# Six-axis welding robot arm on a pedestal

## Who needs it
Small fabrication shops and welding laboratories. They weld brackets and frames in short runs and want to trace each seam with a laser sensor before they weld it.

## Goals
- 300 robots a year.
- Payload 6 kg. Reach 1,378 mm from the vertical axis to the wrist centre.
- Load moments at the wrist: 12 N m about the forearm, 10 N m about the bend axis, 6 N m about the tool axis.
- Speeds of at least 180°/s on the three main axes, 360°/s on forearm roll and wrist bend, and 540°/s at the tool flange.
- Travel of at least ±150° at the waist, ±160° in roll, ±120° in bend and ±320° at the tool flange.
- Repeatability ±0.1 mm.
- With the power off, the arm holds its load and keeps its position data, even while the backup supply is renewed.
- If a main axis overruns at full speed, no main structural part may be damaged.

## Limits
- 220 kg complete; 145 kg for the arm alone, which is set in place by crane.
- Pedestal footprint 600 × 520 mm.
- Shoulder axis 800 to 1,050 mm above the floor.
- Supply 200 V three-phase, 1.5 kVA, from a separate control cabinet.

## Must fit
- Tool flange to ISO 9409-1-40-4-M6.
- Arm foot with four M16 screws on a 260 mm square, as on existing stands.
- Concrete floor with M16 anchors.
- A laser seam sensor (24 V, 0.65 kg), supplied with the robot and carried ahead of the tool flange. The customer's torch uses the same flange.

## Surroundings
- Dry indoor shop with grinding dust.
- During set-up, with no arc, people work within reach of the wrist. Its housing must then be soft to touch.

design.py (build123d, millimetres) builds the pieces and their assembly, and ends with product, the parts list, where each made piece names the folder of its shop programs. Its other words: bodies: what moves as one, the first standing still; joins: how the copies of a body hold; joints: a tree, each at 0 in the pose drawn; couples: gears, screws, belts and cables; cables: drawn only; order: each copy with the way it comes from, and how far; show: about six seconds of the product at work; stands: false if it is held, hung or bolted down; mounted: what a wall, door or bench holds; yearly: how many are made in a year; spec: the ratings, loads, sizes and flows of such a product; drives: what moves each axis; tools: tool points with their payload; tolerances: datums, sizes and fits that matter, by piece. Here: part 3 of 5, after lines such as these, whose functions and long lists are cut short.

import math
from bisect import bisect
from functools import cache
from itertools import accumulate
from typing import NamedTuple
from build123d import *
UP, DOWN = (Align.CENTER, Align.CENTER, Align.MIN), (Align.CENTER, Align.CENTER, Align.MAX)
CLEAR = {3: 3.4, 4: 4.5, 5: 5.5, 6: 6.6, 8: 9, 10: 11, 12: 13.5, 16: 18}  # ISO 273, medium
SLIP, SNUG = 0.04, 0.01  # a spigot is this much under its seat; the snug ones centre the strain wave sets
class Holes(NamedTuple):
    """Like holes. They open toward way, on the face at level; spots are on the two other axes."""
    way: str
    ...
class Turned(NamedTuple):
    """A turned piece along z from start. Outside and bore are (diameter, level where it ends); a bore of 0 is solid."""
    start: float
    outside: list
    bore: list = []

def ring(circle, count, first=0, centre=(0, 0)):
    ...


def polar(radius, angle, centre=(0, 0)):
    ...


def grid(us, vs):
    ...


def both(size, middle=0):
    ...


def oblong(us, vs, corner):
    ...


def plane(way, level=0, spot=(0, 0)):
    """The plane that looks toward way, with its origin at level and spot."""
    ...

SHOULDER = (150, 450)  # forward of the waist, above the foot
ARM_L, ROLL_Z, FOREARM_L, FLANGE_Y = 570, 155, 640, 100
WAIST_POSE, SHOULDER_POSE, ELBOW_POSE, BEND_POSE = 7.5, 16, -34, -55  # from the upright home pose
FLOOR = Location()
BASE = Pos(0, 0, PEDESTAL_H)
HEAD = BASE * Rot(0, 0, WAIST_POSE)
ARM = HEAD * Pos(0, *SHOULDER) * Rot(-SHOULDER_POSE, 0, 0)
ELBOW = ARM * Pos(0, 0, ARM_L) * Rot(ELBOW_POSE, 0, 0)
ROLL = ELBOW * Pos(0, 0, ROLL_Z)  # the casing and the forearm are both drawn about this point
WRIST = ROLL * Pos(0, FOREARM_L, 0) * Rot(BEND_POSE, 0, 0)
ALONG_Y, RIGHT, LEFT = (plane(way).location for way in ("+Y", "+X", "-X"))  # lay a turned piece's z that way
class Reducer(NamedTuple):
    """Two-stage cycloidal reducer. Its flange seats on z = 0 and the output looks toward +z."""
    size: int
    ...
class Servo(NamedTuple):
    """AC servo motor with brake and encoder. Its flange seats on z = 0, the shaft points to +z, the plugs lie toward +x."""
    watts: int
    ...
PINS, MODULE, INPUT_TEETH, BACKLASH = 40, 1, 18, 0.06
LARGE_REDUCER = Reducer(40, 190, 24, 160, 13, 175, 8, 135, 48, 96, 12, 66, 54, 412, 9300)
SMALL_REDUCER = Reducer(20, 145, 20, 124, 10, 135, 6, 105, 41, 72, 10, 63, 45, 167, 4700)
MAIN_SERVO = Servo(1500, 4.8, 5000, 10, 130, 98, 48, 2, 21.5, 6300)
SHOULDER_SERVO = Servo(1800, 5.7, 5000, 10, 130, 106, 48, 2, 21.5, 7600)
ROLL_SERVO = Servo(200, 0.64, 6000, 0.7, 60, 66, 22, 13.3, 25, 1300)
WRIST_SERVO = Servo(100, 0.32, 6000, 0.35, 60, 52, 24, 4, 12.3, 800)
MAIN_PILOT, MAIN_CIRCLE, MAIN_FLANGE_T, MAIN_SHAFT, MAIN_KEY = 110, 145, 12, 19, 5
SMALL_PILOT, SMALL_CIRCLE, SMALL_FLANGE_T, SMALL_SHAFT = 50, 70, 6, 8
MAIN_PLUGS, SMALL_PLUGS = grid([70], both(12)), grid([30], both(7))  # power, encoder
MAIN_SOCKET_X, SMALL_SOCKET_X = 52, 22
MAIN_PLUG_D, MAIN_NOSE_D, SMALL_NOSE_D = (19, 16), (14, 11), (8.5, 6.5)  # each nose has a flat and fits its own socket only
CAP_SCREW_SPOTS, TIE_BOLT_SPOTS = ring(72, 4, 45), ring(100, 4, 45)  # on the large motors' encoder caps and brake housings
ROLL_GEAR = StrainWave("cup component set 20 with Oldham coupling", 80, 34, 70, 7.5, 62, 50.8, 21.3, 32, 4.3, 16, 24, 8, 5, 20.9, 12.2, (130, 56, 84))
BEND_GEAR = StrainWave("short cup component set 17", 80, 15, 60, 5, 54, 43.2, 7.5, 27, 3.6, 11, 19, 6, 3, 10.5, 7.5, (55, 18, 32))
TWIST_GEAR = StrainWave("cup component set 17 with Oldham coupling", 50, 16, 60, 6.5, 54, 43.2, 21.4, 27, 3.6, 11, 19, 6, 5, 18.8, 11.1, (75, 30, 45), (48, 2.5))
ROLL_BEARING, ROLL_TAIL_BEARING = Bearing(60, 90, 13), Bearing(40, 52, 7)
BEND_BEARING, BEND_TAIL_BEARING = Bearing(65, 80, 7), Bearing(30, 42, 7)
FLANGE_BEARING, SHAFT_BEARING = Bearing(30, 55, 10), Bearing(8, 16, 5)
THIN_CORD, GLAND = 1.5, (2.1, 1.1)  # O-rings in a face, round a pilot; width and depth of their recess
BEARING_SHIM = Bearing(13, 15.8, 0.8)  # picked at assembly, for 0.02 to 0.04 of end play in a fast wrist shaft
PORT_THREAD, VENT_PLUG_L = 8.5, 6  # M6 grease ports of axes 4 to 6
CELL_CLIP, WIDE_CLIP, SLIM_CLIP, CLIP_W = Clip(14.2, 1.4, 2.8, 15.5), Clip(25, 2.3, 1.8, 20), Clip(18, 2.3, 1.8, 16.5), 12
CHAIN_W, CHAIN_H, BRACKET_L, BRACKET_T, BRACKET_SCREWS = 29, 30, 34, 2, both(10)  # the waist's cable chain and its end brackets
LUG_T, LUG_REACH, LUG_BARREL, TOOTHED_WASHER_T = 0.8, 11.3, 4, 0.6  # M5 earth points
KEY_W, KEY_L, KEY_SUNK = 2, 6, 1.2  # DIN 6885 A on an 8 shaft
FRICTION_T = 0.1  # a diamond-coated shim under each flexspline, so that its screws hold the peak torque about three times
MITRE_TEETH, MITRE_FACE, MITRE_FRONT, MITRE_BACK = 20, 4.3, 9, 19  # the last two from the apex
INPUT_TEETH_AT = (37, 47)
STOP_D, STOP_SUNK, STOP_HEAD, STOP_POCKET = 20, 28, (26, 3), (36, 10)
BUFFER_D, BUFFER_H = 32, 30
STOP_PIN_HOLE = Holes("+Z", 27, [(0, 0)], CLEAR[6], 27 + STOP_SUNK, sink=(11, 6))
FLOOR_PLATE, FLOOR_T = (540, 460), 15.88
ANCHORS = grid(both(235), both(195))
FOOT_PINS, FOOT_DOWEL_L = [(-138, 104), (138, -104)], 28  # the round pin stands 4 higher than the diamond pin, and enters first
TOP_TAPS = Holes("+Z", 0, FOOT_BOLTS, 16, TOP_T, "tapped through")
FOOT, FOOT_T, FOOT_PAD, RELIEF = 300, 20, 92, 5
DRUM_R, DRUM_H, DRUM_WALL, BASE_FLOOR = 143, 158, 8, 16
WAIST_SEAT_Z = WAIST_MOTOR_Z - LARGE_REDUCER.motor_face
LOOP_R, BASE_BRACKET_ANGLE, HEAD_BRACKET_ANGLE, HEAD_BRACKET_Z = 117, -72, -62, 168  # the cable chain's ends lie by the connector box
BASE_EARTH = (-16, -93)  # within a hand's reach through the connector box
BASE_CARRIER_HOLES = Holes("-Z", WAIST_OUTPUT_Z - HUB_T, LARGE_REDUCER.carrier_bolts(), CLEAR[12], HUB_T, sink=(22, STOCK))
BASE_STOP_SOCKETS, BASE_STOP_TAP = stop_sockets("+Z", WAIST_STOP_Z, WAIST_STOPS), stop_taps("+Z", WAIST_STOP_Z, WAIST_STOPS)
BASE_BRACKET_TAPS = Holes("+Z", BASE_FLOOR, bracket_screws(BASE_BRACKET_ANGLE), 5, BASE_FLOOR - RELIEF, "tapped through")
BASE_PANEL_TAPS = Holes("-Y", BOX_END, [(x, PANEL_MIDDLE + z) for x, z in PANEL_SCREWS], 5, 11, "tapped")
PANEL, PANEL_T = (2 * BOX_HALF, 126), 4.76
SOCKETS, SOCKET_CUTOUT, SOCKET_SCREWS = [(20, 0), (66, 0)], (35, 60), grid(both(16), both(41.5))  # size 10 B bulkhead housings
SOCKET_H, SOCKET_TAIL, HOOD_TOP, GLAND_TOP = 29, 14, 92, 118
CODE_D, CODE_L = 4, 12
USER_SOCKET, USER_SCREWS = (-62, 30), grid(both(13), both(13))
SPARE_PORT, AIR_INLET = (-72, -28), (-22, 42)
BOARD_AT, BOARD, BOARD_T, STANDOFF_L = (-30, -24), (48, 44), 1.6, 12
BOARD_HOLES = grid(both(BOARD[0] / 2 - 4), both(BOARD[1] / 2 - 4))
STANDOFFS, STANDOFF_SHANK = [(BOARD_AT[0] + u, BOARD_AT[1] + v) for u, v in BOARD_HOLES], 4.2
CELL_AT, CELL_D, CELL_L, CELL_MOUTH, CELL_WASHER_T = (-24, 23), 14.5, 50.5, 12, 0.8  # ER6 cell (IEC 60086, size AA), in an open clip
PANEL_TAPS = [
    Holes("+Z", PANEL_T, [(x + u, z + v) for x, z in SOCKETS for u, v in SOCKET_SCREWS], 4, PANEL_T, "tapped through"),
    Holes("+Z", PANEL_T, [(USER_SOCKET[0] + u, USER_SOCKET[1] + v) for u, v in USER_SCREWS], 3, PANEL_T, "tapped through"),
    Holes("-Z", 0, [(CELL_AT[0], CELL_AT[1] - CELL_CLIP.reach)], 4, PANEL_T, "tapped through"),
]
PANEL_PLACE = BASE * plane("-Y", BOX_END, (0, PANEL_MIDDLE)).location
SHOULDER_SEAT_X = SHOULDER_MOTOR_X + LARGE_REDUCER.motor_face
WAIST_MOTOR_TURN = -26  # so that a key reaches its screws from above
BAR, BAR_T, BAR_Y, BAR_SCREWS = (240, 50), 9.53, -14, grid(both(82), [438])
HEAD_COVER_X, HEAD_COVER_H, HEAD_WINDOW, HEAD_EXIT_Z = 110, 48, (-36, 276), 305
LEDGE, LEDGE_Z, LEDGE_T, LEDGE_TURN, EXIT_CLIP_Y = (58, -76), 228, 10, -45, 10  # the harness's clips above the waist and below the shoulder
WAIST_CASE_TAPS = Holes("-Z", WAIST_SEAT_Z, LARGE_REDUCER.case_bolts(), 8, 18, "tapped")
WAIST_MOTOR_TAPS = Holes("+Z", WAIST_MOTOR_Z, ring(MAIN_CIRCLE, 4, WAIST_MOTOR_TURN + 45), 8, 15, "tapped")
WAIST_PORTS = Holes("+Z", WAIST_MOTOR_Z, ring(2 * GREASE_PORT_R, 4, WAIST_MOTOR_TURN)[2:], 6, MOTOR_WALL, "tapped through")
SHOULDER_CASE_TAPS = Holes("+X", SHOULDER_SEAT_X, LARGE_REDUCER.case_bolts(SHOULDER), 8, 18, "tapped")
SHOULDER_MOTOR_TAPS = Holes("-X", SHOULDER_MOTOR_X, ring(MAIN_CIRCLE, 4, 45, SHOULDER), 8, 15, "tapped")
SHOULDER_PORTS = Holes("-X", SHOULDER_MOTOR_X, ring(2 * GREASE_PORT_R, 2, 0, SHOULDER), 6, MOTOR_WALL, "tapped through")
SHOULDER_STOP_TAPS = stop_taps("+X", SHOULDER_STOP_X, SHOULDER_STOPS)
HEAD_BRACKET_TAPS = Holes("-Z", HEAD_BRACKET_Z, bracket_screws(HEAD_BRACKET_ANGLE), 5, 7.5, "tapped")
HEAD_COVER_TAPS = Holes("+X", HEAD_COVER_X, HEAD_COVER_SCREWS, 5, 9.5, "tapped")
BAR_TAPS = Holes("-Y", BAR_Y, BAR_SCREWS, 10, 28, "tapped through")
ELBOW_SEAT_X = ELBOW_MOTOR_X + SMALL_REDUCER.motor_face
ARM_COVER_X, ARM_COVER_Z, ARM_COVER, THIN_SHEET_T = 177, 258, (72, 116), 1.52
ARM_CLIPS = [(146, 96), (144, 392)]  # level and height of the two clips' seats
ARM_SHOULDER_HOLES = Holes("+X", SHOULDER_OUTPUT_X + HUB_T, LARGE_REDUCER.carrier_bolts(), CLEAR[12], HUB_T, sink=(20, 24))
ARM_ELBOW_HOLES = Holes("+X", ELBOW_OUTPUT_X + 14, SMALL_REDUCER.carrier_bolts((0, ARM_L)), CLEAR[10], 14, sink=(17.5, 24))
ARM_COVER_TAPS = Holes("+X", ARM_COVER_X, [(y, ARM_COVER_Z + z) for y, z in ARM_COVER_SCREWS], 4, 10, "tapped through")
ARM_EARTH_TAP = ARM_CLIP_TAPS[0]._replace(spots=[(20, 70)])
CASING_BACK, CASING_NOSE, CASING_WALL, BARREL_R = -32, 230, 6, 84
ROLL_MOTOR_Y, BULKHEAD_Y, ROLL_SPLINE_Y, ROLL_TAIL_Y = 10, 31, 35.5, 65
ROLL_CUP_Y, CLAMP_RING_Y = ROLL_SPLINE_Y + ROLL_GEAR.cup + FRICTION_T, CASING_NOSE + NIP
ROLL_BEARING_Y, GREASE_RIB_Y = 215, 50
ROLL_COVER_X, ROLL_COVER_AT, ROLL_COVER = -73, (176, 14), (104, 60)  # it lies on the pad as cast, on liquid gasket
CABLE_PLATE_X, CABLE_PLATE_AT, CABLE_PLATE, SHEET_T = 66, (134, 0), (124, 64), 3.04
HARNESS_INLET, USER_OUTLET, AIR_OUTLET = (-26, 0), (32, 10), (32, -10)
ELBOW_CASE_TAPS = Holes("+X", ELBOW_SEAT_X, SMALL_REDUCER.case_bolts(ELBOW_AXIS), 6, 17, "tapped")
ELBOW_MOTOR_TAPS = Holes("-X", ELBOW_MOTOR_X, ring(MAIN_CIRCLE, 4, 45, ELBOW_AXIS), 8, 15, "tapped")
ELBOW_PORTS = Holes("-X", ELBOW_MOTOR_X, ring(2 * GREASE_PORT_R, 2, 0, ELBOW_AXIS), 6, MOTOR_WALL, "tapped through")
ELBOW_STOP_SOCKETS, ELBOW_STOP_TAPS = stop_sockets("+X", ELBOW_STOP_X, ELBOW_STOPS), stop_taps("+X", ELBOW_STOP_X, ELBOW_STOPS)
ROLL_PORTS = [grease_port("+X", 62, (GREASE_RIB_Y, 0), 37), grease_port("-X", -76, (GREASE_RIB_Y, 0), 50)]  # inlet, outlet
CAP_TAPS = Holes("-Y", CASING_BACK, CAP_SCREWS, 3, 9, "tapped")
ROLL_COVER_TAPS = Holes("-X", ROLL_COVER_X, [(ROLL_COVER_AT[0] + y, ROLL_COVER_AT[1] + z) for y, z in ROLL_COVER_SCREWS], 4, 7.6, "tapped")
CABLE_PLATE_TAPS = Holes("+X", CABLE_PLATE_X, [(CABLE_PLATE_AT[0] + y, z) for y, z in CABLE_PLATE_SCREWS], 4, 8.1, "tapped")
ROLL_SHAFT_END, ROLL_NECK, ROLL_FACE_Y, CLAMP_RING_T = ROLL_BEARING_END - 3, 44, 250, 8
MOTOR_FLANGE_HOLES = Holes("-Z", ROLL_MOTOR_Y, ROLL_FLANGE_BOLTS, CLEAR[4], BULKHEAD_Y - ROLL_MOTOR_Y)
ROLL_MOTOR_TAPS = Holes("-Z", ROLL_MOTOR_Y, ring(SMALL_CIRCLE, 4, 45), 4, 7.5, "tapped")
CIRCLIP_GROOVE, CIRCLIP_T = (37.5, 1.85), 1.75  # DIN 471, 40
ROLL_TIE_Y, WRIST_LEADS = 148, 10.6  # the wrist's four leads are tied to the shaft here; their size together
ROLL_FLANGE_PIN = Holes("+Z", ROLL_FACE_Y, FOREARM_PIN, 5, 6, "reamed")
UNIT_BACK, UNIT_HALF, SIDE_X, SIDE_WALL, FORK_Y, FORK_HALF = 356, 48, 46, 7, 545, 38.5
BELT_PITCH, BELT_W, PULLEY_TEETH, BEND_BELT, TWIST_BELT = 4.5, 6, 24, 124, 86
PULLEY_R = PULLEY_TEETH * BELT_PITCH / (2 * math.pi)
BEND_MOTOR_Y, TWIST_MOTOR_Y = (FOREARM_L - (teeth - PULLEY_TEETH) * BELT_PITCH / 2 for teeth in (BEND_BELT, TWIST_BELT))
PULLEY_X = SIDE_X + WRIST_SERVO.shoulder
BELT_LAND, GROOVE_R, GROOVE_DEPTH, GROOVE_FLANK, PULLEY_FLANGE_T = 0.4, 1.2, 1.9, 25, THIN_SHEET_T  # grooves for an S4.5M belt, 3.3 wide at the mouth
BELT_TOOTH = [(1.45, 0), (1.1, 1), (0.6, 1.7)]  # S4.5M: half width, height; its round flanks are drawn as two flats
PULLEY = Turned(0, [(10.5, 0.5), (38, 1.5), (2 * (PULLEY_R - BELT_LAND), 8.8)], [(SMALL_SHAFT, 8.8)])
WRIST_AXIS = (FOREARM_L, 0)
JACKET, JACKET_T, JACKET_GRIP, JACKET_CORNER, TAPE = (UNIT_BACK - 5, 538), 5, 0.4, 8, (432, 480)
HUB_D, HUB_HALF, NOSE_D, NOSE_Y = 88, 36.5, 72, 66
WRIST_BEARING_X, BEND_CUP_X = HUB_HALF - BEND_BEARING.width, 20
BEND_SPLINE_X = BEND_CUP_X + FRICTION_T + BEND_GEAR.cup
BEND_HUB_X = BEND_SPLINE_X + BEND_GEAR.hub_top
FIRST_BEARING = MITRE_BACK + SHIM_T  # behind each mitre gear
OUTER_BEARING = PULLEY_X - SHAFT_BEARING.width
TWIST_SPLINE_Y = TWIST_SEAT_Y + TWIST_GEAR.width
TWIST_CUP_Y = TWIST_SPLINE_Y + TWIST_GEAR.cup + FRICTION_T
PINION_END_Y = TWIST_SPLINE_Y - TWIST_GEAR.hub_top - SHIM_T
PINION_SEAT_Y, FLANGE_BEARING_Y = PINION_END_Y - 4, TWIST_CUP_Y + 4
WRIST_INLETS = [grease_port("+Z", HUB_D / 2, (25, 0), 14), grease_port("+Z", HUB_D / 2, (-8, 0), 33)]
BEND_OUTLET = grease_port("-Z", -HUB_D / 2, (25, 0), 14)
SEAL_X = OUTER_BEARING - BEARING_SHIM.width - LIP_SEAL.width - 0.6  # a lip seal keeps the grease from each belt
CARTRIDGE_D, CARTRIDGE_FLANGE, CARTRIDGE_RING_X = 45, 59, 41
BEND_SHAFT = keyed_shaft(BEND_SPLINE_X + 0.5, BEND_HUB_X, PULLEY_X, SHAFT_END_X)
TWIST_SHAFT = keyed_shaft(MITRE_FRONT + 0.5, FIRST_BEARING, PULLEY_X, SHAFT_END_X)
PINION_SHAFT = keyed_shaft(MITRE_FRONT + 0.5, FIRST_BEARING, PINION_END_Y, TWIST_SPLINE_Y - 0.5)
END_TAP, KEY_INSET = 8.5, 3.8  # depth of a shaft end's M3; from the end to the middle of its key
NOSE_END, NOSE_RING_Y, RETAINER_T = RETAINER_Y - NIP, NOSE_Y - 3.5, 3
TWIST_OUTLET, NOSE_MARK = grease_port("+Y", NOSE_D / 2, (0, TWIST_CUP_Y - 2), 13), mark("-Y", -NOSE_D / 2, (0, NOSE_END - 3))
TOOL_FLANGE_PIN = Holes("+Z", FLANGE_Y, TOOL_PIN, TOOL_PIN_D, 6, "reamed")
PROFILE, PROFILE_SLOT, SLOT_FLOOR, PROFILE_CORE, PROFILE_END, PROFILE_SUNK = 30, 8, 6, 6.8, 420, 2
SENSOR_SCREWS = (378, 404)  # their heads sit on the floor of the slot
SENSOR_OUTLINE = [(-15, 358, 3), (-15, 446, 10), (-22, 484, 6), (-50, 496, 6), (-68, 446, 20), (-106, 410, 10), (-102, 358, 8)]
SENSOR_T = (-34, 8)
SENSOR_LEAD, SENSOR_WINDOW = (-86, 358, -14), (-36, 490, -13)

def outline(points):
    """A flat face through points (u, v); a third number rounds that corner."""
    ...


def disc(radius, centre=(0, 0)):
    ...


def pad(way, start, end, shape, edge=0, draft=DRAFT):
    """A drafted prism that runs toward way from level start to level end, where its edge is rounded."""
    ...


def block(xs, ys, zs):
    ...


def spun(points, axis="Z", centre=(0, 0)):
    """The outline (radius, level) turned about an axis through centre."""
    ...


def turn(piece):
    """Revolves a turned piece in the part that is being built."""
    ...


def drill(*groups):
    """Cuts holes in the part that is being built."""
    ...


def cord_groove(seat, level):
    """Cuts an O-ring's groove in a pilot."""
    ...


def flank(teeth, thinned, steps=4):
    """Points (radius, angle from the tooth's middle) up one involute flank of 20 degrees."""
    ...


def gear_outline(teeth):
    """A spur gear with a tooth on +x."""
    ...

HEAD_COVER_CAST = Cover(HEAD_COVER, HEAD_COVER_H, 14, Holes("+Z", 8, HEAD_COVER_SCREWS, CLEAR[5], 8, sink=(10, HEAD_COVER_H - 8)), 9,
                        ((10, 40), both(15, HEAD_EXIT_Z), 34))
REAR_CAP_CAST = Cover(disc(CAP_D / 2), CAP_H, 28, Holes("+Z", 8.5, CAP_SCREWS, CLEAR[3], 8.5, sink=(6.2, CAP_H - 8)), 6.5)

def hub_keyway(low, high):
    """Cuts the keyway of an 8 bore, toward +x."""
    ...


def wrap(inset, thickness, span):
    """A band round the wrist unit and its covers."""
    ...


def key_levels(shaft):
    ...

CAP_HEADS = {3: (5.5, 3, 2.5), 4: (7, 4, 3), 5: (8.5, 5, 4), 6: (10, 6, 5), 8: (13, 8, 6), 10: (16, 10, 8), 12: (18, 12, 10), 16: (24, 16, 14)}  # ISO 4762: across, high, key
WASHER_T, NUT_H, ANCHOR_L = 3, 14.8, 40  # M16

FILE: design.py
@cache
def make_vent_plug():
    with BuildPart() as plug:
        revolve(Plane.XZ * outline([(0, -VENT_PLUG_L), (2.4, -VENT_PLUG_L), (3, 0.6 - VENT_PLUG_L), (3, 0), (0, 0)]), Axis.Z)
        with BuildSketch():
            RegularPolygon(1.5, 6, major_radius=False)
        extrude(amount=-2.3, mode=Mode.SUBTRACT)
    return plug.part


def make_circlip():
    inner = CIRCLIP_GROOVE[0] / 2
    with BuildPart() as clip:
        with BuildSketch():
            with Locations((0, 0.9)):
                Circle(inner + 3.5)
            with Locations((0, -inner)):
                Rectangle(15.6, 12)
            Circle(inner + 6, mode=Mode.INTERSECT)
            Circle(inner, mode=Mode.SUBTRACT)
            Rectangle(5.6, 2 * inner, align=(Align.CENTER, Align.MAX), mode=Mode.SUBTRACT)
            with Locations(*grid(both(5.3), [-inner - 2.8])):
                Circle(1.25, mode=Mode.SUBTRACT)
        extrude(amount=CIRCLIP_T)
    return clip.part


@cache
def make_grease_nipple(collar):  # DIN 71412 A, M6; on the long one, a grease gun's coupler clears the motor's flange
    head = [(3, 0), (2.45, 1.4), (2.45, 2.8), (3.25, 3.8), (3.25, 4.9), (1.6, 7.5), (0, 7.5)]
    with BuildPart() as nipple:
        revolve(Plane.XZ * outline([(0, -5.5), (3, -5.5), *[(r, collar + z) for r, z in head]]), Axis.Z)
        with BuildSketch():
            RegularPolygon(3.5, 6, major_radius=False)
        extrude(amount=collar)
    return nipple.part


@cache
def make_stop_buffer():
    with BuildPart() as buffer:
        turn(Turned(0, [(BUFFER_D, BUFFER_H)], [(STOP_D, BUFFER_H)]))
    return buffer.part


@cache
def make_chain_bracket():
    """The chain runs along y. A bar snaps across its open top."""
    with BuildPart() as bracket:
        Box(CHAIN_W, BRACKET_L, CHAIN_H, align=UP)
        add(block(both(CHAIN_W / 2 - BRACKET_T), both(BRACKET_L), (BRACKET_T, CHAIN_H)), mode=Mode.SUBTRACT)
        drill(Holes("+Z", BRACKET_T, grid([0], BRACKET_SCREWS), CLEAR[5], BRACKET_T))
    return bracket.part


@cache
def make_p_clip(size):  # band and lining are drawn as one
    with BuildPart() as clip:
        with BuildSketch(Plane.XZ):
            with Locations((0, size.height)):
                Circle(size.height)
            Rectangle(size.reach + 6, size.legs, align=(Align.MIN, Align.MIN))
            with Locations((0, size.height)):
                Circle(size.d / 2, mode=Mode.SUBTRACT)
        extrude(amount=CLIP_W / 2, both=True)
        with Locations((size.reach, 0)):
            Cylinder(5.3 / 2, 2 * size.legs, mode=Mode.SUBTRACT)
    return clip.part


def make_battery_clip():
    with BuildPart() as clip:
        add(make_p_clip(CELL_CLIP))
        mouth = [(CELL_MOUTH / 2, CELL_CLIP.height), (CELL_MOUTH / 2, CELL_CLIP.height + 4.2), (CELL_MOUTH, 2 * CELL_CLIP.height + 4)]
        add(pad("+Y", *both(CLIP_W), mouth + [(-x, z) for x, z in mouth[::-1]], draft=0), mode=Mode.SUBTRACT)
    return clip.part


def make_cable_tie():
    """Round the roll shaft and the leads, which lie toward -x."""
    shaft, leads, strap = ROLL_NECK / 2, WRIST_LEADS / 2, 1.3
    lean = math.degrees(math.acos((shaft - leads) / (shaft + leads)))
    with BuildPart() as tie:
        with BuildSketch():
            for out, mode in ((strap, Mode.ADD), (0, Mode.SUBTRACT)):
                circles = [(shaft + out, (0, 0)), (leads + out, (-shaft - leads, 0))]
                flanks = [polar(r, 180 + side * lean, centre) for side in (1, -1) for r, centre in circles[::side]]
                add([outline(flanks), *[disc(r, centre) for r, centre in circles]], mode=mode)
        extrude(amount=2.4, both=True)
        add(block((shaft + 0.6, shaft + 6.2), both(4), both(4)))
    return tie.part


@cache
def make_earth_lug():
    """The wire leaves toward +x."""
    with BuildPart() as lug:
        with BuildSketch():
            Circle(9.5 / 2)
            Rectangle(8, 3.4, align=(Align.MIN, Align.CENTER))
            Circle(5.3 / 2, mode=Mode.SUBTRACT)
        extrude(amount=LUG_T)
        add(pad("+X", 6.5, LUG_REACH, disc(LUG_BARREL / 2, (0, LUG_BARREL / 2 + 0.1)), draft=0))
    return lug.part


@cache
def make_friction_shim(gear):
    with BuildPart() as shim:
        with BuildSketch():
            Circle(gear.boss / 2 - 0.4)
            Circle(gear.bore / 2 + 0.1, mode=Mode.SUBTRACT)
            with Locations(*ring(gear.boss_circle, gear.boss_screws)):
                Circle(CLEAR[gear.boss_screw] / 2, mode=Mode.SUBTRACT)
        extrude(amount=FRICTION_T)
    return shim.part


def race(bearing, outer):
    """One ring of a bearing. The row of balls or rollers is drawn as a ridge on the inner one."""
    pitch, middle, ball = (bearing.bore + bearing.od) / 4, bearing.width / 2, (bearing.od - bearing.bore) / 8
    seat, land, sense = (bearing.od / 2, pitch + 0.65 * ball, -1) if outer else (bearing.bore / 2, pitch - 0.65 * ball, 1)
    track = [(land, middle + 0.4 * ball), (pitch + ball + 0.1, middle), (land, middle - 0.4 * ball)] if outer else \
        [(land, middle + ball), (pitch, middle + ball), (pitch + ball, middle), (pitch, middle - ball), (land, middle - ball)]
    edge = 0.4
    if bearing == SHAFT_BEARING:  # shielded
        land, track, edge = (5.5 if outer else 5.3), [], 0.2
    with BuildPart() as part:
        revolve(Plane.XZ * outline([(land, 0), (seat + sense * edge, 0), (seat, edge), (seat, bearing.width - edge), (seat + sense * edge, bearing.width), (land, bearing.width), *track]), Axis.Z)
    return part.part


@cache
def make_outer_ring(bearing):
    return race(bearing, True)


@cache
def make_inner_ring(bearing):
    return race(bearing, False)


# ---------------------------------------------------------------- bought: motors and gearing


def carrier_taps(reducer):
    return Holes("+Z", reducer.output, reducer.carrier_bolts(), reducer.carrier_screw, 22, "tapped")


def cycloid_discs(reducer, play):
    """Both discs and the pins that they roll on, drawn as one web of the case."""
    return spun(oblong((reducer.crank_radius + 8 - play, reducer.carrier / 2 + 2), both(6 + play, 6), 0))


@cache
def make_reducer_case(reducer):
    front = reducer.output - 11
    with BuildPart() as case:
        turn(Turned(-reducer.pilot_l, [(reducer.pilot - SLIP, 0), (reducer.flange, reducer.flange_t), (reducer.pilot, front)], [(reducer.carrier + 0.1, front)]))
        add(cycloid_discs(reducer, 0))
        cord_groove(reducer.pilot, -reducer.pilot_l / 2)
        drill(Holes("+Z", reducer.flange_t, reducer.case_bolts(), CLEAR[reducer.case_screw], reducer.flange_t))
    return case.part


@cache
def make_reducer_carrier(reducer):
    back = -reducer.pilot_l - 3
    with BuildPart() as carrier:
        turn(Turned(back, [(reducer.carrier - SLIP, reducer.output)], [(26, 10), (0, reducer.output)]))
        add(cycloid_discs(reducer, 1.5), mode=Mode.SUBTRACT)
        drill(carrier_taps(reducer), Holes("-Z", back, ring(2 * reducer.crank_radius, 2, 90), 14.06, 20 - back))
    return carrier.part


@cache
def make_reducer_crank(reducer):
    low, high = (level - reducer.motor_face for level in INPUT_TEETH_AT)
    with BuildPart() as crank:
        with BuildSketch(Plane.XY.offset(low + 1)):
            add(gear_outline(reducer.crank_teeth))
        extrude(amount=high - low - 2)
        with Locations((0, 0, low - 1)):
            Cylinder(7, 19.95 - low + 1, align=UP)
    return crank.part


def octagon(across, corner):
    with BuildSketch() as flat:
        Rectangle(across, across)
        Rectangle(across + corner, across + corner, rotation=45, mode=Mode.INTERSECT)
        fillet(flat.vertices(), across / 20)
    return flat.sketch


def magnet_size(servo):
    """Diameter of the rotor's magnets, and where they begin and end."""
    return 0.54 * servo.frame, -0.18 * servo.length, -0.68 * servo.length


def brake_size(servo):
    return 0.72 * servo.frame, -0.74 * servo.length, -0.93 * servo.length


def rotor_d(servo):
    return 25 if servo.frame > 100 else 10.5


WRIST_MOTOR_TAPS = Holes("+Z", 0, ring(SMALL_CIRCLE, 4, 45), 4, SMALL_FLANGE_T, "tapped through")


def screw_heads(level, spots, d):
    """A motor's own screws, half sunk in a face that looks toward -z."""
    across, high, key = CAP_HEADS[d]
    with BuildPart() as heads:
        with BuildSketch(Plane.XY.offset(level)), Locations(*spots):
            Circle(across / 2)
            RegularPolygon(key / 2, 6, major_radius=False, mode=Mode.SUBTRACT)
        extrude(amount=-high / 2)
    return heads.part


@cache
def make_stator(servo):
    with BuildPart() as stator:
        if servo.frame > 100:
            with BuildSketch():
                Rectangle(servo.frame, servo.frame)
                Circle(82.5, mode=Mode.INTERSECT)
            extrude(amount=-MAIN_FLANGE_T)
            with BuildSketch():
                add(octagon(122, 3))
                with PolarLocations(61, 4), GridLocations(0, 16, 1, 3):  # cooling grooves
                    Rectangle(4, 4, mode=Mode.SUBTRACT)
            extrude(amount=18 - servo.length)
            add(pad("-Z", 19 - servo.length, -servo.length, disc(60), 5, draft=0))  # brake housing
            add(screw_heads(-servo.length, TIE_BOLT_SPOTS, 5))
            turn(Turned(0, [(MAIN_PILOT - SLIP, 6)], [(40, 6)]))
            cord_groove(MAIN_PILOT, 3)
            drill(Holes("+Z", 0, ring(MAIN_CIRCLE, 4, 45), CLEAR[8], MAIN_FLANGE_T))
        else:
            with BuildSketch():
                RectangleRounded(servo.frame, servo.frame, 5)
            extrude(amount=-servo.length)
            with BuildSketch(Plane.XY.offset(-SMALL_FLANGE_T)):  # room for the screws and their key
                with PolarLocations(SMALL_CIRCLE / 2 + 6, 4, 45):
                    SlotOverall(22, 10)
            extrude(amount=-servo.length, mode=Mode.SUBTRACT)
            turn(Turned(0, [(SMALL_PILOT - SNUG, 3)]))
            drill(WRIST_MOTOR_TAPS if servo == WRIST_SERVO else WRIST_MOTOR_TAPS._replace(d=CLEAR[4], kind="through"))
        for d, front, back in (magnet_size(servo), brake_size(servo)):
            add(pad("-Z", front + 1, back - 1, disc(d / 2 + 0.5), draft=0), mode=Mode.SUBTRACT)
        Hole(rotor_d(servo) / 2 + 0.03)
    return stator.part


def rotor_tap(servo):
    return Holes("+Z", servo.shaft_end, [(0, 0)], *((5, 12) if servo.frame > 100 else (3, END_TAP)), "tapped")


@cache
def make_rotor(servo):
    shaft, key, rise, short = (MAIN_SHAFT, MAIN_KEY, 2, 5) if servo.frame > 100 else (SMALL_SHAFT, KEY_W, KEY_W - KEY_SUNK, 1)
    d, front, back = magnet_size(servo)
    with BuildPart() as rotor:
        turn(Turned(-servo.length - 8, [(rotor_d(servo), back), (d, front), (rotor_d(servo), servo.shoulder), (shaft - 0.02, servo.shaft_end)]))
        add(block((0, shaft / 2 + rise), both(key / 2 - 0.01), (servo.shoulder + 1, servo.shaft_end - short)))
        drill(rotor_tap(servo))
    return rotor.part


@cache
def make_brake(servo):
    d, front, back = brake_size(servo)
    with BuildPart() as brake:
        turn(Turned(back - 1, [(d + 1, front)], [(rotor_d(servo) + 1, front)]))
    return brake.part


def plug_level(servo):
    return -servo.length - servo.cap_l / 2 - (2 if servo.frame > 100 else 0)


def plugs(motor, servo):
    return [motor * Pos(*spot, plug_level(servo)) for spot in (MAIN_PLUGS if servo.frame > 100 else SMALL_PLUGS)]


def plug_nose(large, n, play=0):
    """The keyed nose of a power plug (n = 0) or an encoder plug (1), and with play its socket."""
    face, d, length = (MAIN_SOCKET_X - MAIN_PLUGS[n][0], MAIN_NOSE_D[n], 8) if large else (SMALL_SOCKET_X - SMALL_PLUGS[n][0], SMALL_NOSE_D[n], 4)
    with BuildSketch() as nose:
        Circle(d / 2 + play)
        with Locations((0, (0.35 * d + play) * (1 if n else -1))):
            Rectangle(2 * d, d, align=(Align.CENTER, Align.MIN if n else Align.MAX), mode=Mode.SUBTRACT)
    return pad("-X", face, face - length - play, nose.sketch, draft=0)


@cache
def make_encoder(servo):
    back, large = -servo.length - servo.cap_l, servo.frame > 100
    with BuildPart() as encoder:
        if large:
            add(pad("-Z", -servo.length, back, octagon(76, 12), 3, draft=0))
            add(pad("-Z", -servo.length - 10, back + 6, oblong((25, MAIN_SOCKET_X), both(23), 4), 3, draft=0))  # carries both sockets
            add(screw_heads(back, CAP_SCREW_SPOTS, 4))
        else:
            add(pad("-Z", -servo.length, back, disc(21), 2, draft=0))
            add(pad("-Z", -servo.length - 3, back + 3, oblong((10, SMALL_SOCKET_X), both(14), 1), draft=0))
        add([place * plug_nose(large, n, 0.1) for n, place in enumerate(plugs(FLOOR, servo))], mode=Mode.SUBTRACT)
        drill(Holes("+Z", -servo.length, [(0, 0)], rotor_d(servo) + 1, 9))
    return encoder.part


@cache
def make_main_plug(n):
    """Angled plug. Its lead leaves along z from the origin's axis, 20 up."""
    with BuildPart() as plug:
        add(pad("+X", MAIN_SOCKET_X - MAIN_PLUGS[n][0], 9, disc(MAIN_PLUG_D[n] / 2), 4, draft=0))
        add(pad("+Z", 0, 20, disc(MAIN_PLUG_D[n] / 2 - 2.5), 1, draft=0))
        add(plug_nose(True, n))
    return plug.part


@cache
def make_small_plug(n):
    with BuildPart() as plug:
        add(pad("+X", SMALL_SOCKET_X - SMALL_PLUGS[n][0], 0, oblong(both(5), both(6), 1.5), draft=0))
        add(plug_nose(False, n))
    return plug.part


@cache
def make_circular_spline(gear):
    with BuildPart() as spline:
        turn(Turned(0, [(gear.od - SNUG, gear.width)], [(1.002 * gear.teeth, gear.width)]))  # its fine teeth are drawn smooth
        if gear.pilot:
            add(spun(oblong((gear.teeth / 2 + 0.7, (gear.pilot[0] - SNUG) / 2), (-gear.pilot[1], 0), 0)))
        drill(Holes("+Z", gear.width, ring(gear.circle, 12, 15), CLEAR[3], gear.width))
    return spline.part


@cache
def make_flexspline(gear):
    r, t, low = 0.4985 * gear.teeth, 0.6, -gear.cup
    with BuildPart() as cup:
        revolve(Plane.XZ * outline([(gear.bore / 2, low), (gear.boss / 2 - 0.3, low), ((gear.boss - SNUG) / 2, low + 0.3), ((gear.boss - SNUG) / 2, low + 1.8), (r - t / 2, low + 1.8, 2), (r - t / 2, -t),
                                    (r, 0), (r, gear.width), (r - 1.5 * t, gear.width), (r - 1.5 * t, low + 1.8 + t, 1.4), (gear.boss / 2, low + 1.8 + t),
                                    (gear.boss / 2, low + gear.boss_t), (gear.bore / 2, low + gear.boss_t)]), Axis.Z)
        drill(Holes("+Z", low + gear.boss_t, ring(gear.boss_circle, gear.boss_screws), CLEAR[gear.boss_screw], gear.boss_t))
    return cup.part


@cache
def make_wave_generator(gear):
    d = 0.997 * gear.teeth - 1.9
    with BuildPart() as plug:
        turn(Turned(0, [(d, gear.width - 0.3), (gear.hub, gear.hub_top)], [(SMALL_SHAFT, gear.hub_top)]))
        revolve(Plane.XZ * outline(oblong(both(1.2, 0.41 * gear.teeth), (gear.width - 2, gear.width), 0)), Axis.Z, mode=Mode.SUBTRACT)  # between the races
        hub_keyway(0, gear.hub_top)
    return plug.part


@cache
def make_mitre_gear():
    """The apex is the origin, and a tooth lies on +x."""
    pitch, lean = MODULE * MITRE_TEETH / 2, math.sqrt(0.5)
    side = flank(MITRE_TEETH / lean, BACKLASH)
    near = 1 - MITRE_FACE * lean / pitch

    def on_back_cone(r, angle=0):
        return Vector(*polar(r * lean, math.degrees(angle) / lean), 2 * pitch - r * lean)

    root = on_back_cone(side[0][0])
    corners = [on_back_cone(side[0][0] - 0.4, -side[0][1]), *(on_back_cone(r, -a) for r, a in side[1:]), *(on_back_cone(r, a) for r, a in side[:0:-1]), on_back_cone(side[0][0] - 0.4, side[0][1])]
    flat = [p * (2 * pitch / (p.X + p.Z)) for p in corners]
    tooth = Solid.make_loft([Wire.make_polygon([p * f for p in flat]) for f in (near, 1)], ruled=True)
    with BuildPart() as gear:
        revolve(Plane.XZ * outline([(4, MITRE_FRONT), (5.2, MITRE_FRONT), (5.2, root.Z * near), (root.X * near, root.Z * near), (root.X, root.Z), (8, root.Z + 1.2), (8, MITRE_BACK), (4, MITRE_BACK)]), Axis.Z)
        with PolarLocations(0, MITRE_TEETH):
            add(tooth)
        hub_keyway(0, MITRE_BACK)
    return gear.part


@cache
def make_belt(teeth):
    """Round two like pulleys, one at the origin and one on +x."""
    centres = (teeth - PULLEY_TEETH) * BELT_PITCH / 2
    half_loop = centres + math.pi * PULLEY_R

    def point(s, out):
        back, s = divmod(s % (2 * half_loop), half_loop)
        u, v = (s, PULLEY_R + out) if s < centres else polar(PULLEY_R + out, 90 - math.degrees((s - centres) / PULLEY_R), (centres, 0))
        return (centres - u, -v) if back else (u, v)

    tooth = [*[(-u, deep) for u, deep in BELT_TOOTH], *BELT_TOOTH[::-1], (BELT_PITCH / 2, 0)]
    inside = [point((k + 0.5) * BELT_PITCH + u, 0.02 - BELT_LAND - deep) for k in range(teeth) for u, deep in tooth]
    with BuildPart() as belt:
        with BuildSketch():
            SlotCenterPoint((centres / 2, 0), (centres, 0), 2 * (PULLEY_R + 0.6))
            add(outline(inside), mode=Mode.SUBTRACT)
        extrude(amount=BELT_W / 2, both=True)
    return belt.part


# ---------------------------------------------------------------- bought: electrics and tool


def make_panel_socket(code):
    """Size 10 B bulkhead housing with its insert, coding pins and two locking levers."""
    with BuildPart() as socket:
        add(pad("+Z", 0, 4, oblong(both(21.5), both(46.5), 4), draft=0))
        add(pad("+Z", 0, SOCKET_H, oblong(both(21), both(36), 5), draft=0))
        add(pad("-Z", 0, -SOCKET_TAIL, oblong(both(17), both(29), 2), draft=0))
        for end in (1, -1):
            add(pad("+X", -22.3, 22.3, [(end * 16, 12, 3), (end * 26, 12, 3), (end * 38, 36, 3), (end * 38, 50, 1), (end * 30, 50, 3)], draft=0))
        add(pad("+Z", SOCKET_H, 60, oblong(both(21), both(36), 5), draft=0), mode=Mode.SUBTRACT)
        with Locations(*[(*spot, SOCKET_H) for spot in code]):
            Cylinder(CODE_D / 2, CODE_L, align=UP)
        drill(Holes("+Z", 4, SOCKET_SCREWS, CLEAR[4], 4))
    return socket.part


def make_plug_hood(code):
    with BuildPart() as hood:
        for level, width, length in ((SOCKET_H, 42, 72), (54, 42, 72), (HOOD_TOP, 37, 50)):
            with BuildSketch(Plane.XY.offset(level)):
                RectangleRounded(width, length, 5)
        loft(ruled=True)
        fillet(hood.edges().group_by(Axis.Z)[-1], 3)
        drill(Holes("-Z", SOCKET_H, code, CODE_D + 0.2, CODE_L + 1))
    return hood.part


@cache
def make_gland():
    with BuildPart() as gland:
        with BuildSketch(Plane.XY.offset(HOOD_TOP)):
            RegularPolygon(15, 6, major_radius=False, rotation=30)
        extrude(amount=6)
        add(pad("+Z", HOOD_TOP, GLAND_TOP, disc(14), 3, draft=0))
    return gland.part


def make_user_socket():
    with BuildPart() as socket:
        add(pad("+Z", 0, 3, oblong(both(17.5), both(17.5), 4), draft=0))
        add(pad("+Z", 0, 22, disc(14), 2, draft=0))
        add(pad("-Z", 0, -14, disc(11), draft=0))
        drill(Holes("+Z", 3, USER_SCREWS, CLEAR[3], 3))
    return socket.part


FITTING_TAIL = 9  # thread on a panel fitting


def panel_fitting(thread, across, collar, body, height, passage=0):
    with BuildPart() as fitting:
        turn(Turned(-FITTING_TAIL, [(thread, 0), (body, height)], [(passage, height)]))
        with BuildSketch():
            RegularPolygon(across / 2, 6, major_radius=False)
            if passage:
                Circle(passage / 2, mode=Mode.SUBTRACT)
        extrude(amount=collar)
    return fitting.part


def make_blanking_plug():
    with BuildPart() as plug:
        turn(Turned(-FITTING_TAIL, [(20, 0), (28, 10)]))
        with BuildSketch(Plane.XY.offset(10)):
            RegularPolygon(4, 6, major_radius=False)
        extrude(amount=-6, mode=Mode.SUBTRACT)
    return plug.part


def make_harness_gland():
    return panel_fitting(25, 29, 6, 28, 26, 17)


LOCK_NUTS = {12: (14, 2), 20: (24, 3), 25: (30, 3.5)}  # across flats, thick


@cache
def make_lock_nut(d):
    across, thick = LOCK_NUTS[d]
    with BuildPart() as nut:
        with BuildSketch():
            RegularPolygon(across / 2, 6, major_radius=False)
            Circle(d / 2, mode=Mode.SUBTRACT)
        extrude(amount=thick)
    return nut.part


@cache
def make_air_fitting():
    return panel_fitting(12, 14, 5, 12.5, 20, 4)


def make_user_outlet():
    return panel_fitting(12, 14, 4, 13, 30)


def make_battery():
    with BuildPart() as cell:
        Cylinder(CELL_D / 2, CELL_L)
        fillet(cell.edges().filter_by(GeomType.CIRCLE), 1)
    return cell.part


def make_tape():
    return wrap(JACKET_T - JACKET_GRIP, 0.2, TAPE)


SENSOR_TAPS = Holes("+X", -PROFILE / 2, [(y, 0) for y in SENSOR_SCREWS], 4, 12, "tapped")


def make_seam_sensor():
    with BuildPart() as sensor:
        extrude(Plane.XY.offset(SENSOR_T[0]) * outline(SENSOR_OUTLINE), SENSOR_T[1] - SENSOR_T[0], dir=(0, 0, 1))
        chamfer(sensor.edges().filter_by(Plane.XY), 2)
        drill(SENSOR_TAPS, Holes("+Y", SENSOR_WINDOW[1] + 8, [SENSOR_WINDOW[::2]], 24, 11))  # window of the camera and the laser
    return sensor.part


# ---------------------------------------------------------------- where each copy lies, and on which body


class MainAxis(NamedTuple):
    """Axes 1 to 3. The motor and the reducer's case are on one link, the carrier on the other."""
    name: str
    housing: str
    output: str
    reducer: Reducer
    servo: Servo
    case: Location
    carrier: Location
    motor_turn: float

    @property
    def motor(self):
        return self.case * Pos(0, 0, -self.reducer.motor_face) * Rot(0, 0, self.motor_turn)

    @property
    def rotor(self):
        return self.carrier * Pos(0, 0, -self.reducer.motor_face)

    @property
    def cranks(self):
        return [self.carrier * Rot(0, 0, side) * Pos(self.reducer.crank_radius, 0, 0) * Rot(0, 0, 180) for side in (90, -90)]


def at(frame, way, level, spot=(0, 0), turned=0):
    return frame * plane(way, level, spot).location * Rot(0, 0, turned)


def on(body, *locations):
    return [(body, location) for location in locations]


def seated(body, frame, holes, grip=0):
    """On each of the holes, as far out as the grip."""
    return on(body, *[at(frame, holes.way, holes.level, spot) * Pos(0, 0, grip) for spot in holes.spots])


def lifted(location, z, turned=0):
    return location * Pos(0, 0, z) * Rot(0, 0, turned)


def flipped(location, z):
    return location * Pos(0, 0, z) * Rot(180, 0, 0)


WAIST_AXIS = MainAxis("waist", "head", "base", LARGE_REDUCER, MAIN_SERVO, at(HEAD, "-Z", WAIST_SEAT_Z), at(BASE, "-Z", WAIST_SEAT_Z), -WAIST_MOTOR_TURN)
SHOULDER_AXIS = MainAxis("shoulder", "head", "lower arm", LARGE_REDUCER, SHOULDER_SERVO, at(HEAD, "+X", SHOULDER_SEAT_X, SHOULDER), at(ARM, "+X", SHOULDER_SEAT_X), -90)
THIRD_AXIS = MainAxis("elbow", "casing", "lower arm", SMALL_REDUCER, MAIN_SERVO, at(ELBOW, "+X", ELBOW_SEAT_X), at(ARM, "+X", ELBOW_SEAT_X, (0, ARM_L)), 90)
MAIN_AXES = (WAIST_AXIS, SHOULDER_AXIS, THIRD_AXIS)

ROLL_LINE, TWIST_LINE = ROLL * ALONG_Y, WRIST * ALONG_Y
BEND_LINE, TAIL_LINE = (ROLL * Pos(0, FOREARM_L, 0) * way for way in (RIGHT, LEFT))
ROLL_MOTOR = at(ROLL, "+Y", ROLL_MOTOR_Y, turned=180)
BEND_MOTOR, TWIST_MOTOR = at(ROLL, "+X", SIDE_X, (BEND_MOTOR_Y, 0), 180), at(ROLL, "-X", -SIDE_X, (TWIST_MOTOR_Y, 0), 180)
ROLL_SET, TWIST_SET = flipped(ROLL_LINE, ROLL_SPLINE_Y), flipped(TWIST_LINE, TWIST_SPLINE_Y)
BEND_SET, BEND_CUP = lifted(BEND_LINE, BEND_SPLINE_X), lifted(WRIST * RIGHT, BEND_SPLINE_X)
PINION_LINE = lifted(TWIST_LINE, 0, 180 / MITRE_TEETH - BEND_POSE)  # its gear has a gap where the twist shaft's has a tooth
PULLEYS = [("bend rotor", lifted(BEND_MOTOR, WRIST_SERVO.shoulder)), ("bend shaft", lifted(BEND_LINE, PULLEY_X)),
           ("twist rotor", lifted(TWIST_MOTOR, WRIST_SERVO.shoulder)), ("twist shaft", lifted(TAIL_LINE, PULLEY_X))]
PULLEY_TOP = PULLEY.outside[-1][1]
BELT_MIDDLE = (PULLEY.outside[1][1] + PULLEY_TOP) / 2
SHAFTS = [("bend shaft", BEND_LINE, BEND_SHAFT), ("twist shaft", TAIL_LINE, TWIST_SHAFT), ("pinion shaft", PINION_LINE, PINION_SHAFT)]
SHAFT_BEARINGS = [("forearm", "bend shaft", lifted(BEND_LINE, BEND_HUB_X)), ("forearm", "bend shaft", lifted(BEND_LINE, OUTER_BEARING)),
                  ("forearm", "twist shaft", lifted(TAIL_LINE, FIRST_BEARING)), ("forearm", "twist shaft", lifted(TAIL_LINE, OUTER_BEARING)),
                  ("wrist", "pinion shaft", lifted(TWIST_LINE, FIRST_BEARING)), ("wrist", "pinion shaft", lifted(TWIST_LINE, PINION_END_Y - SHAFT_BEARING.width))]
HUB_ENDS = [("roll rotor", flipped(ROLL_SET, 0)), ("bend shaft", flipped(BEND_SET, 0)), ("twist shaft", flipped(TAIL_LINE, MITRE_FRONT)),
            ("pinion shaft", flipped(PINION_LINE, MITRE_FRONT)), ("pinion shaft", flipped(TWIST_SET, 0))]
PANEL_FACE, CABLE_PLATE_PLACE = lifted(PANEL_PLACE, PANEL_T), at(ROLL, "+X", CABLE_PLATE_X, CABLE_PLATE_AT)
BOARD_PLACE = PANEL_FACE * Pos(*BOARD_AT, -STANDOFF_L) * Rot(0, 180, 0)
SOCKET_PLACES = [PANEL_FACE * Pos(*spot) for spot in SOCKETS]
CELL_PLACE = PANEL_PLACE * Pos(*CELL_AT) * Rot(180, 0, 0) * Rot(0, 0, 90)
WIDE_CLIPS = [("head", at(HEAD, "+Z", LEDGE_Z, LEDGE, LEDGE_TURN))]
BRACKETS = [("base", at(BASE, "+Z", BASE_FLOOR, polar(LOOP_R, BASE_BRACKET_ANGLE), BASE_BRACKET_ANGLE)),
            ("head", flipped(at(HEAD, "+Z", HEAD_BRACKET_Z, polar(LOOP_R, HEAD_BRACKET_ANGLE), HEAD_BRACKET_ANGLE), 0))]
SLIM_CLIPS = [("head", at(HEAD, "+X", HEAD_COVER_X, (EXIT_CLIP_Y, HEAD_EXIT_Z), -90)), *[("lower arm", at(ARM, "+X", x, (0, z))) for x, z in ARM_CLIPS]]
EARTH_POINTS = [("base", at(BASE, "+Z", BASE_FLOOR, BASE_EARTH, -90)), ("lower arm", at(ARM, "+X", ARM_EARTH_TAP.level, ARM_EARTH_TAP.spots[0], 90))]
PIN_LINE = math.degrees(math.atan2(FOOT_PINS[1][1], FOOT_PINS[1][0]))
SIDE_COVERS = [at(ROLL, way, x, WRIST_AXIS) for way, x in (("+X", SIDE_X), ("-X", -SIDE_X))]
STOPS = [("base", BASE, BASE_STOP_TAP), ("head", HEAD, SHOULDER_STOP_TAPS), ("casing", ROLL, ELBOW_STOP_TAPS)]
PORTS = [seated("head", HEAD, WAIST_PORTS), seated("head", HEAD, SHOULDER_PORTS), seated("casing", ROLL, ELBOW_PORTS)]
INLETS = seated("casing", ROLL, ROLL_PORTS[0]) + [place for port in WRIST_INLETS for place in seated("wrist", WRIST, port)]
OUTLETS = [place for body, frame, port in (("casing", ROLL, ROLL_PORTS[1]), ("wrist", WRIST, BEND_OUTLET), ("wrist", TWIST_LINE, TWIST_OUTLET)) for place in seated(body, frame, port, -0.3)]


MOTORS = {"Waist": ("head", MAIN_SERVO, WAIST_AXIS.motor, WAIST_AXIS.rotor), "Shoulder": ("head", SHOULDER_SERVO, SHOULDER_AXIS.motor, SHOULDER_AXIS.rotor),
          "Elbow": ("casing", MAIN_SERVO, THIRD_AXIS.motor, THIRD_AXIS.rotor), "Roll": ("casing", ROLL_SERVO, ROLL_MOTOR, lifted(ROLL_MOTOR, 0, 180)),
          "Bend": ("forearm", WRIST_SERVO, BEND_MOTOR, BEND_MOTOR), "Twist": ("forearm", WRIST_SERVO, TWIST_MOTOR, TWIST_MOTOR)}
STRAIN_WAVES = {"Roll": (ROLL_GEAR, ("casing", ROLL_SET), ("forearm", ROLL_SET), ("roll rotor", ROLL_SET)),
                "Bend": (BEND_GEAR, ("forearm", BEND_SET), ("wrist", BEND_CUP), ("bend shaft", BEND_SET)),
                "Twist": (TWIST_GEAR, ("wrist", TWIST_SET), ("flange", TWIST_SET), ("pinion shaft", flipped(PINION_LINE, TWIST_SPLINE_Y)))}
BEARINGS = {"Roll bearing": (ROLL_BEARING, [("casing", "forearm", lifted(ROLL_LINE, ROLL_BEARING_Y))]),
            "Roll tail bearing": (ROLL_TAIL_BEARING, [("casing", "forearm", lifted(ROLL_LINE, ROLL_TAIL_Y))]),
            "Bend bearing": (BEND_BEARING, [("wrist", "forearm", lifted(BEND_LINE, WRIST_BEARING_X))]),
            "Bend tail bearing": (BEND_TAIL_BEARING, [("wrist", "forearm", lifted(TAIL_LINE, WRIST_BEARING_X))]),
            "Flange bearing": (FLANGE_BEARING, [("wrist", "flange", lifted(TWIST_LINE, FLANGE_BEARING_Y))]),
            "Shaft bearing": (SHAFT_BEARING, SHAFT_BEARINGS)}

PLACES = {
    "Floor plate": on("base", FLOOR),
    "Column": on("base", Pos(0, 0, FLOOR_T)),
    "Top plate": on("base", BASE),
    "Anchor stud": on("base", *[Pos(*spot) for spot in ANCHORS]),
    "M16 washer": on("base", *[Pos(*spot, FLOOR_T) for spot in ANCHORS]) + seated("base", BASE, TOP_TAPS, FOOT_T),
    "Anchor nut": on("base", *[Pos(*spot, FLOOR_T + WASHER_T) for spot in ANCHORS]),
    "Foot dowel": on("base", at(BASE, "+Z", -12, FOOT_PINS[0])),
    "Diamond pin": on("base", at(BASE, "+Z", -12, FOOT_PINS[1], PIN_LINE)),
    "Base": on("base", BASE),
    "Connector plate": on("base", PANEL_PLACE),
    "Power socket": on("base", SOCKET_PLACES[0]),
    "Power hood": on("base", SOCKET_PLACES[0]),
    "Panel socket": on("base", SOCKET_PLACES[1]),
    "Plug hood": on("base", SOCKET_PLACES[1]),
    "Power gland": on("base", SOCKET_PLACES[0]),
    "Signal gland": on("base", SOCKET_PLACES[1]),
    "User socket": on("base", PANEL_FACE * Pos(*USER_SOCKET)),
    "Blanking plug": on("base", PANEL_FACE * Pos(*SPARE_PORT)),
    "Air fitting": on("base", PANEL_FACE * Pos(*AIR_INLET)) + on("casing", CABLE_PLATE_PLACE * Pos(*AIR_OUTLET, SHEET_T)),
    "Standoff": on("base", *[flipped(PANEL_FACE * Pos(*spot), 0) for spot in STANDOFFS]),
    "Battery board": on("base", BOARD_PLACE),
    "Battery": on("base", CELL_PLACE * Pos(0, 0, CELL_CLIP.height) * Rot(90, 0, 0)),
    "Battery clip": on("base", CELL_PLACE),

    "Battery clip washer": seated("base", PANEL_PLACE, PANEL_TAPS[2], CELL_CLIP.legs),
    "Plug nut": on("base", flipped(PANEL_PLACE * Pos(*SPARE_PORT), 0)),
    "Fitting nut": on("base", flipped(PANEL_PLACE * Pos(*AIR_INLET), 0)) + on("casing", *[flipped(CABLE_PLATE_PLACE * Pos(*spot), 0) for spot in (USER_OUTLET, AIR_OUTLET)]),
    "Chain bracket": BRACKETS,
    "Wide harness clip": WIDE_CLIPS,
    "Slim harness clip": SLIM_CLIPS,
    "Toothed washer": EARTH_POINTS,
    "Earth lug": [(body, lifted(place, TOOTHED_WASHER_T)) for body, place in EARTH_POINTS],
    "Stop pin": [place for body, frame, holes in STOPS for place in seated(body, frame, holes, STOP_SUNK)],
    "Stop buffer": [place for body, frame, holes in STOPS for place in seated(body, frame, holes, STOP_SUNK)],
    "Grease nipple": [ports[0] for ports in PORTS],
    "Short grease nipple": INLETS,
    "Vent plug, thread sealant": OUTLETS,
    "Turning head": on("head", HEAD),
    "Head cover": on("head", at(HEAD, "+X", HEAD_COVER_X)),
    "Transport bar": on("head", at(HEAD, "-Y", BAR_Y, (0, BAR_SCREWS[0][1]))),
    "Input gear": [(f"{axis.name} rotor", axis.rotor) for axis in MAIN_AXES],
    "Motor O-ring": [(axis.housing, lifted(axis.motor, 3)) for axis in MAIN_AXES],
    "Large reducer O-ring": [(axis.housing, lifted(axis.case, -LARGE_REDUCER.pilot_l / 2)) for axis in MAIN_AXES[:2]],
    "Small reducer O-ring": on("casing", lifted(THIRD_AXIS.case, -SMALL_REDUCER.pilot_l / 2)),
    "Lower arm": on("lower arm", ARM),
    "Arm cover": on("lower arm", at(ARM, "+X", ARM_COVER_X, (0, ARM_COVER_Z))),
    "Elbow casing": on("casing", ROLL),
    "Rear cap": on("casing", at(ROLL, "-Y", CASING_BACK)),
    "Roll cover": on("casing", at(ROLL, "-X", ROLL_COVER_X, ROLL_COVER_AT)),
    "Cable plate": on("casing", CABLE_PLATE_PLACE),
    "Harness gland": on("casing", CABLE_PLATE_PLACE * Pos(*HARNESS_INLET, SHEET_T)),
    "Gland nut": on("casing", flipped(CABLE_PLATE_PLACE * Pos(*HARNESS_INLET), 0)),
    "User outlet": on("casing", CABLE_PLATE_PLACE * Pos(*USER_OUTLET, SHEET_T)),
    "Roll motor flange": on("casing", ROLL_LINE),
    "Roll motor O-ring": on("casing", lifted(ROLL_LINE, ROLL_MOTOR_Y + GLAND[1] / 2)),
    "Roll spline O-ring": on("casing", lifted(ROLL_LINE, BULKHEAD_Y - GLAND[1] / 2)),
    "Clamp ring": on("casing", ROLL_LINE),
    "Roll shaft": on("forearm", ROLL_LINE),
    "Roll friction shim": on("forearm", flipped(ROLL_LINE, ROLL_CUP_Y)),
    "Cable tie": on("forearm", lifted(ROLL_LINE, ROLL_TIE_Y)),
    "Circlip": on("forearm", lifted(ROLL_LINE, ROLL_TAIL_Y - CIRCLIP_T)),
    "Roll flange": on("forearm", ROLL_LINE),
    "Forearm dowel": seated("forearm", ROLL_LINE, ROLL_FLANGE_PIN, -5),
    "Forearm": on("forearm", ROLL),
    "Side cover": on("forearm", *SIDE_COVERS),
    "Foam jacket": on("forearm", ROLL),
    "Fork cap": on("forearm", *SIDE_COVERS),
    "Tape": on("forearm", ROLL),
    "Motor plate": on("forearm", BEND_MOTOR, TWIST_MOTOR),
    "Pulley": PULLEYS,
    "Pulley flange": [(body, lifted(place, PULLEY_TOP)) for body, place in PULLEYS],
    "Bend belt": on("forearm", lifted(PULLEYS[0][1], BELT_MIDDLE, 180)),
    "Twist belt": on("forearm", lifted(PULLEYS[2][1], BELT_MIDDLE, 180)),
    "Bend housing": on("forearm", BEND_LINE),
    "Bend cartridge": on("forearm", BEND_LINE),
    "Cartridge O-ring": on("forearm", lifted(BEND_LINE, CARTRIDGE_RING_X)),
    "Lip seal": on("forearm", lifted(BEND_LINE, SEAL_X), lifted(TAIL_LINE, SEAL_X)),
    "Bearing shim": [(housing, lifted(place, -BEARING_SHIM.width)) for housing, shaft, place in SHAFT_BEARINGS[1::2]],
    "Tail housing": on("forearm", TAIL_LINE),
    "Tail shim": on("forearm", lifted(TAIL_LINE, HUB_HALF)),
    "Wrist friction shim": on("wrist", lifted(WRIST * RIGHT, BEND_CUP_X)),
    "Twist friction shim": on("flange", flipped(TWIST_LINE, TWIST_CUP_Y)),
    "Bend shaft": on("bend shaft", BEND_LINE),
    "Twist shaft": on("twist shaft", TAIL_LINE),
    "Pinion shaft": on("pinion shaft", PINION_LINE),
    "Key": [(body, line * Pos(SMALL_SHAFT / 2 - KEY_SUNK, 0, level) * Rot(0, 90, 0)) for body, line, shaft in SHAFTS for level in key_levels(shaft)],
    "Shim": on("twist shaft", lifted(TAIL_LINE, MITRE_BACK)) + on("pinion shaft", lifted(PINION_LINE, MITRE_BACK), lifted(PINION_LINE, PINION_END_Y)),
    "Mitre gear": on("twist shaft", TAIL_LINE) + on("pinion shaft", PINION_LINE),
    "End washer": HUB_ENDS,
    "Wrist body": on("wrist", WRIST),
    "Pinion housing": on("wrist", TWIST_LINE),
    "Twist housing": on("wrist", TWIST_LINE),
    "Nose O-ring": on("wrist", lifted(TWIST_LINE, NOSE_RING_Y)),
    "Bearing retainer": on("wrist", TWIST_LINE),
    "Output shaft": on("flange", TWIST_LINE),
    "Tool flange": on("flange", TWIST_LINE),
    "Tool dowel": seated("flange", TWIST_LINE, TOOL_FLANGE_PIN, -5),
    "Tool adapter": on("flange", TWIST_LINE),
    "Sensor bar": on("flange", TWIST_LINE),
    "Seam sensor": on("flange", WRIST),
}
for axis in MAIN_AXES:
    title = axis.name.title()
    PLACES |= {f"{title} reducer case": on(axis.housing, axis.case), f"{title} reducer carrier": on(axis.output, axis.carrier),
               f"{title} reducer crank": [(f"{axis.name} crank {n}", crank) for n, crank in enumerate(axis.cranks, 1)]}
for title, (body, servo, motor, rotor) in MOTORS.items():
    PLACES |= {f"{title} motor {part}": on(body, motor) for part in ("stator", "brake", "encoder")}
    PLACES |= {f"{title} motor rotor": on(f"{title.lower()} rotor", rotor)}
    PLACES |= {f"{title} {kind} plug": on(body, place) for kind, place in zip(("motor", "encoder"), plugs(motor, servo))}
for title, (gear, spline, cup, generator) in STRAIN_WAVES.items():
    PLACES |= {f"{title} circular spline": [spline], f"{title} flexspline": [cup], f"{title} wave generator": [generator]}
for title, (bearing, copies) in BEARINGS.items():
    PLACES |= {f"{title} outer ring": [(outer, place) for outer, inner, place in copies], f"{title} inner ring": [(inner, place) for outer, inner, place in copies]}

CAP, BUTTON = "ISO4762", "ISO7380"
SCREWS = {  # standard, size, length, places. Cap screws are class 12.9; pulley and end screws get 0.4 N m only, the twist cup's 5 N m.
    "Foot screw": (CAP, 16, 40, seated("base", BASE, TOP_TAPS, FOOT_T + WASHER_T)),
    "Waist carrier screw": (CAP, 12, 40, seated("base", BASE, BASE_CARRIER_HOLES)),
    "Waist case screw": (CAP, 8, 40, seated("head", HEAD, WAIST_CASE_TAPS, LARGE_REDUCER.flange_t)),
    "Waist motor screw": (CAP, 8, 25, seated("head", HEAD, WAIST_MOTOR_TAPS, MAIN_FLANGE_T)),
    "Shoulder carrier screw": (CAP, 12, 40, seated("lower arm", ARM, ARM_SHOULDER_HOLES)),
    "Shoulder case screw": (CAP, 8, 40, seated("head", HEAD, SHOULDER_CASE_TAPS, LARGE_REDUCER.flange_t)),
    "Shoulder motor screw": (CAP, 8, 25, seated("head", HEAD, SHOULDER_MOTOR_TAPS, MAIN_FLANGE_T)),
    "Elbow carrier screw": (CAP, 10, 30, seated("lower arm", ARM, ARM_ELBOW_HOLES)),
    "Elbow case screw": (CAP, 6, 35, seated("casing", ROLL, ELBOW_CASE_TAPS, SMALL_REDUCER.flange_t)),
    "Elbow motor screw": (CAP, 8, 25, seated("casing", ROLL, ELBOW_MOTOR_TAPS, MAIN_FLANGE_T)),
    "Input gear screw, thread lock": (CAP, 5, 35, [(f"{axis.name} rotor", lifted(axis.rotor, INPUT_TEETH_AT[1])) for axis in MAIN_AXES]),
    "Grease plug, thread sealant": (CAP, 6, 8, [ports[1] for ports in PORTS]),
    "Buffer screw": (CAP, 6, 65, [place for body, frame, holes in STOPS for place in seated(body, frame, holes, STOP_PIN_HOLE.depth)]),
    "Chain bracket screw, thread lock": (BUTTON, 5, 8, seated("base", BASE, BASE_BRACKET_TAPS, BRACKET_T) + seated("head", HEAD, HEAD_BRACKET_TAPS, BRACKET_T)),
    "Connector plate screw": (BUTTON, 5, 12, seated("base", BASE, BASE_PANEL_TAPS, PANEL_T)),
    "Panel socket screw": (CAP, 4, 8, seated("base", PANEL_PLACE, PANEL_TAPS[0], 4)),
    "User socket screw": (CAP, 3, 6, seated("base", PANEL_PLACE, PANEL_TAPS[1], 3)),
    "Battery clip screw, thread lock": (BUTTON, 4, 8, seated("base", PANEL_PLACE, PANEL_TAPS[2], CELL_CLIP.legs + CELL_WASHER_T)),
    "Board screw": (BUTTON, 3, 8, on("base", *[BOARD_PLACE * Pos(*spot, BOARD_T) for spot in BOARD_HOLES])),
    "Harness clip screw, thread lock": (BUTTON, 5, 8, [(body, place * Pos(clip.reach, 0, clip.legs)) for clip, clips in ((WIDE_CLIP, WIDE_CLIPS), (SLIM_CLIP, SLIM_CLIPS)) for body, place in clips]),
    "Earth screw": (BUTTON, 5, 8, [(body, lifted(place, TOOTHED_WASHER_T + LUG_T)) for body, place in EARTH_POINTS]),
    "Head cover screw": (CAP, 5, 16, seated("head", HEAD, HEAD_COVER_TAPS, HEAD_COVER_CAST.screws.level)),
    "Transport bar screw": (BUTTON, 10, 30, seated("head", HEAD, BAR_TAPS, BAR_T)),
    "Arm cover screw": (BUTTON, 4, 10, seated("lower arm", ARM, ARM_COVER_TAPS, THIN_SHEET_T)),
    "Rear cap screw": (CAP, 3, 16, seated("casing", ROLL, CAP_TAPS, REAR_CAP_CAST.screws.level)),
    "Roll cover screw": (BUTTON, 4, 8, seated("casing", ROLL, ROLL_COVER_TAPS, THIN_SHEET_T)),
    "Cable plate screw, thread lock": (BUTTON, 4, 10, seated("casing", ROLL, CABLE_PLATE_TAPS, SHEET_T)),
    "Motor flange screw": (CAP, 4, 30, seated("casing", ROLL_LINE, MOTOR_FLANGE_HOLES)),
    "Roll motor screw": (CAP, 4, 12, seated("casing", ROLL_LINE, ROLL_MOTOR_TAPS, SMALL_FLANGE_T)),
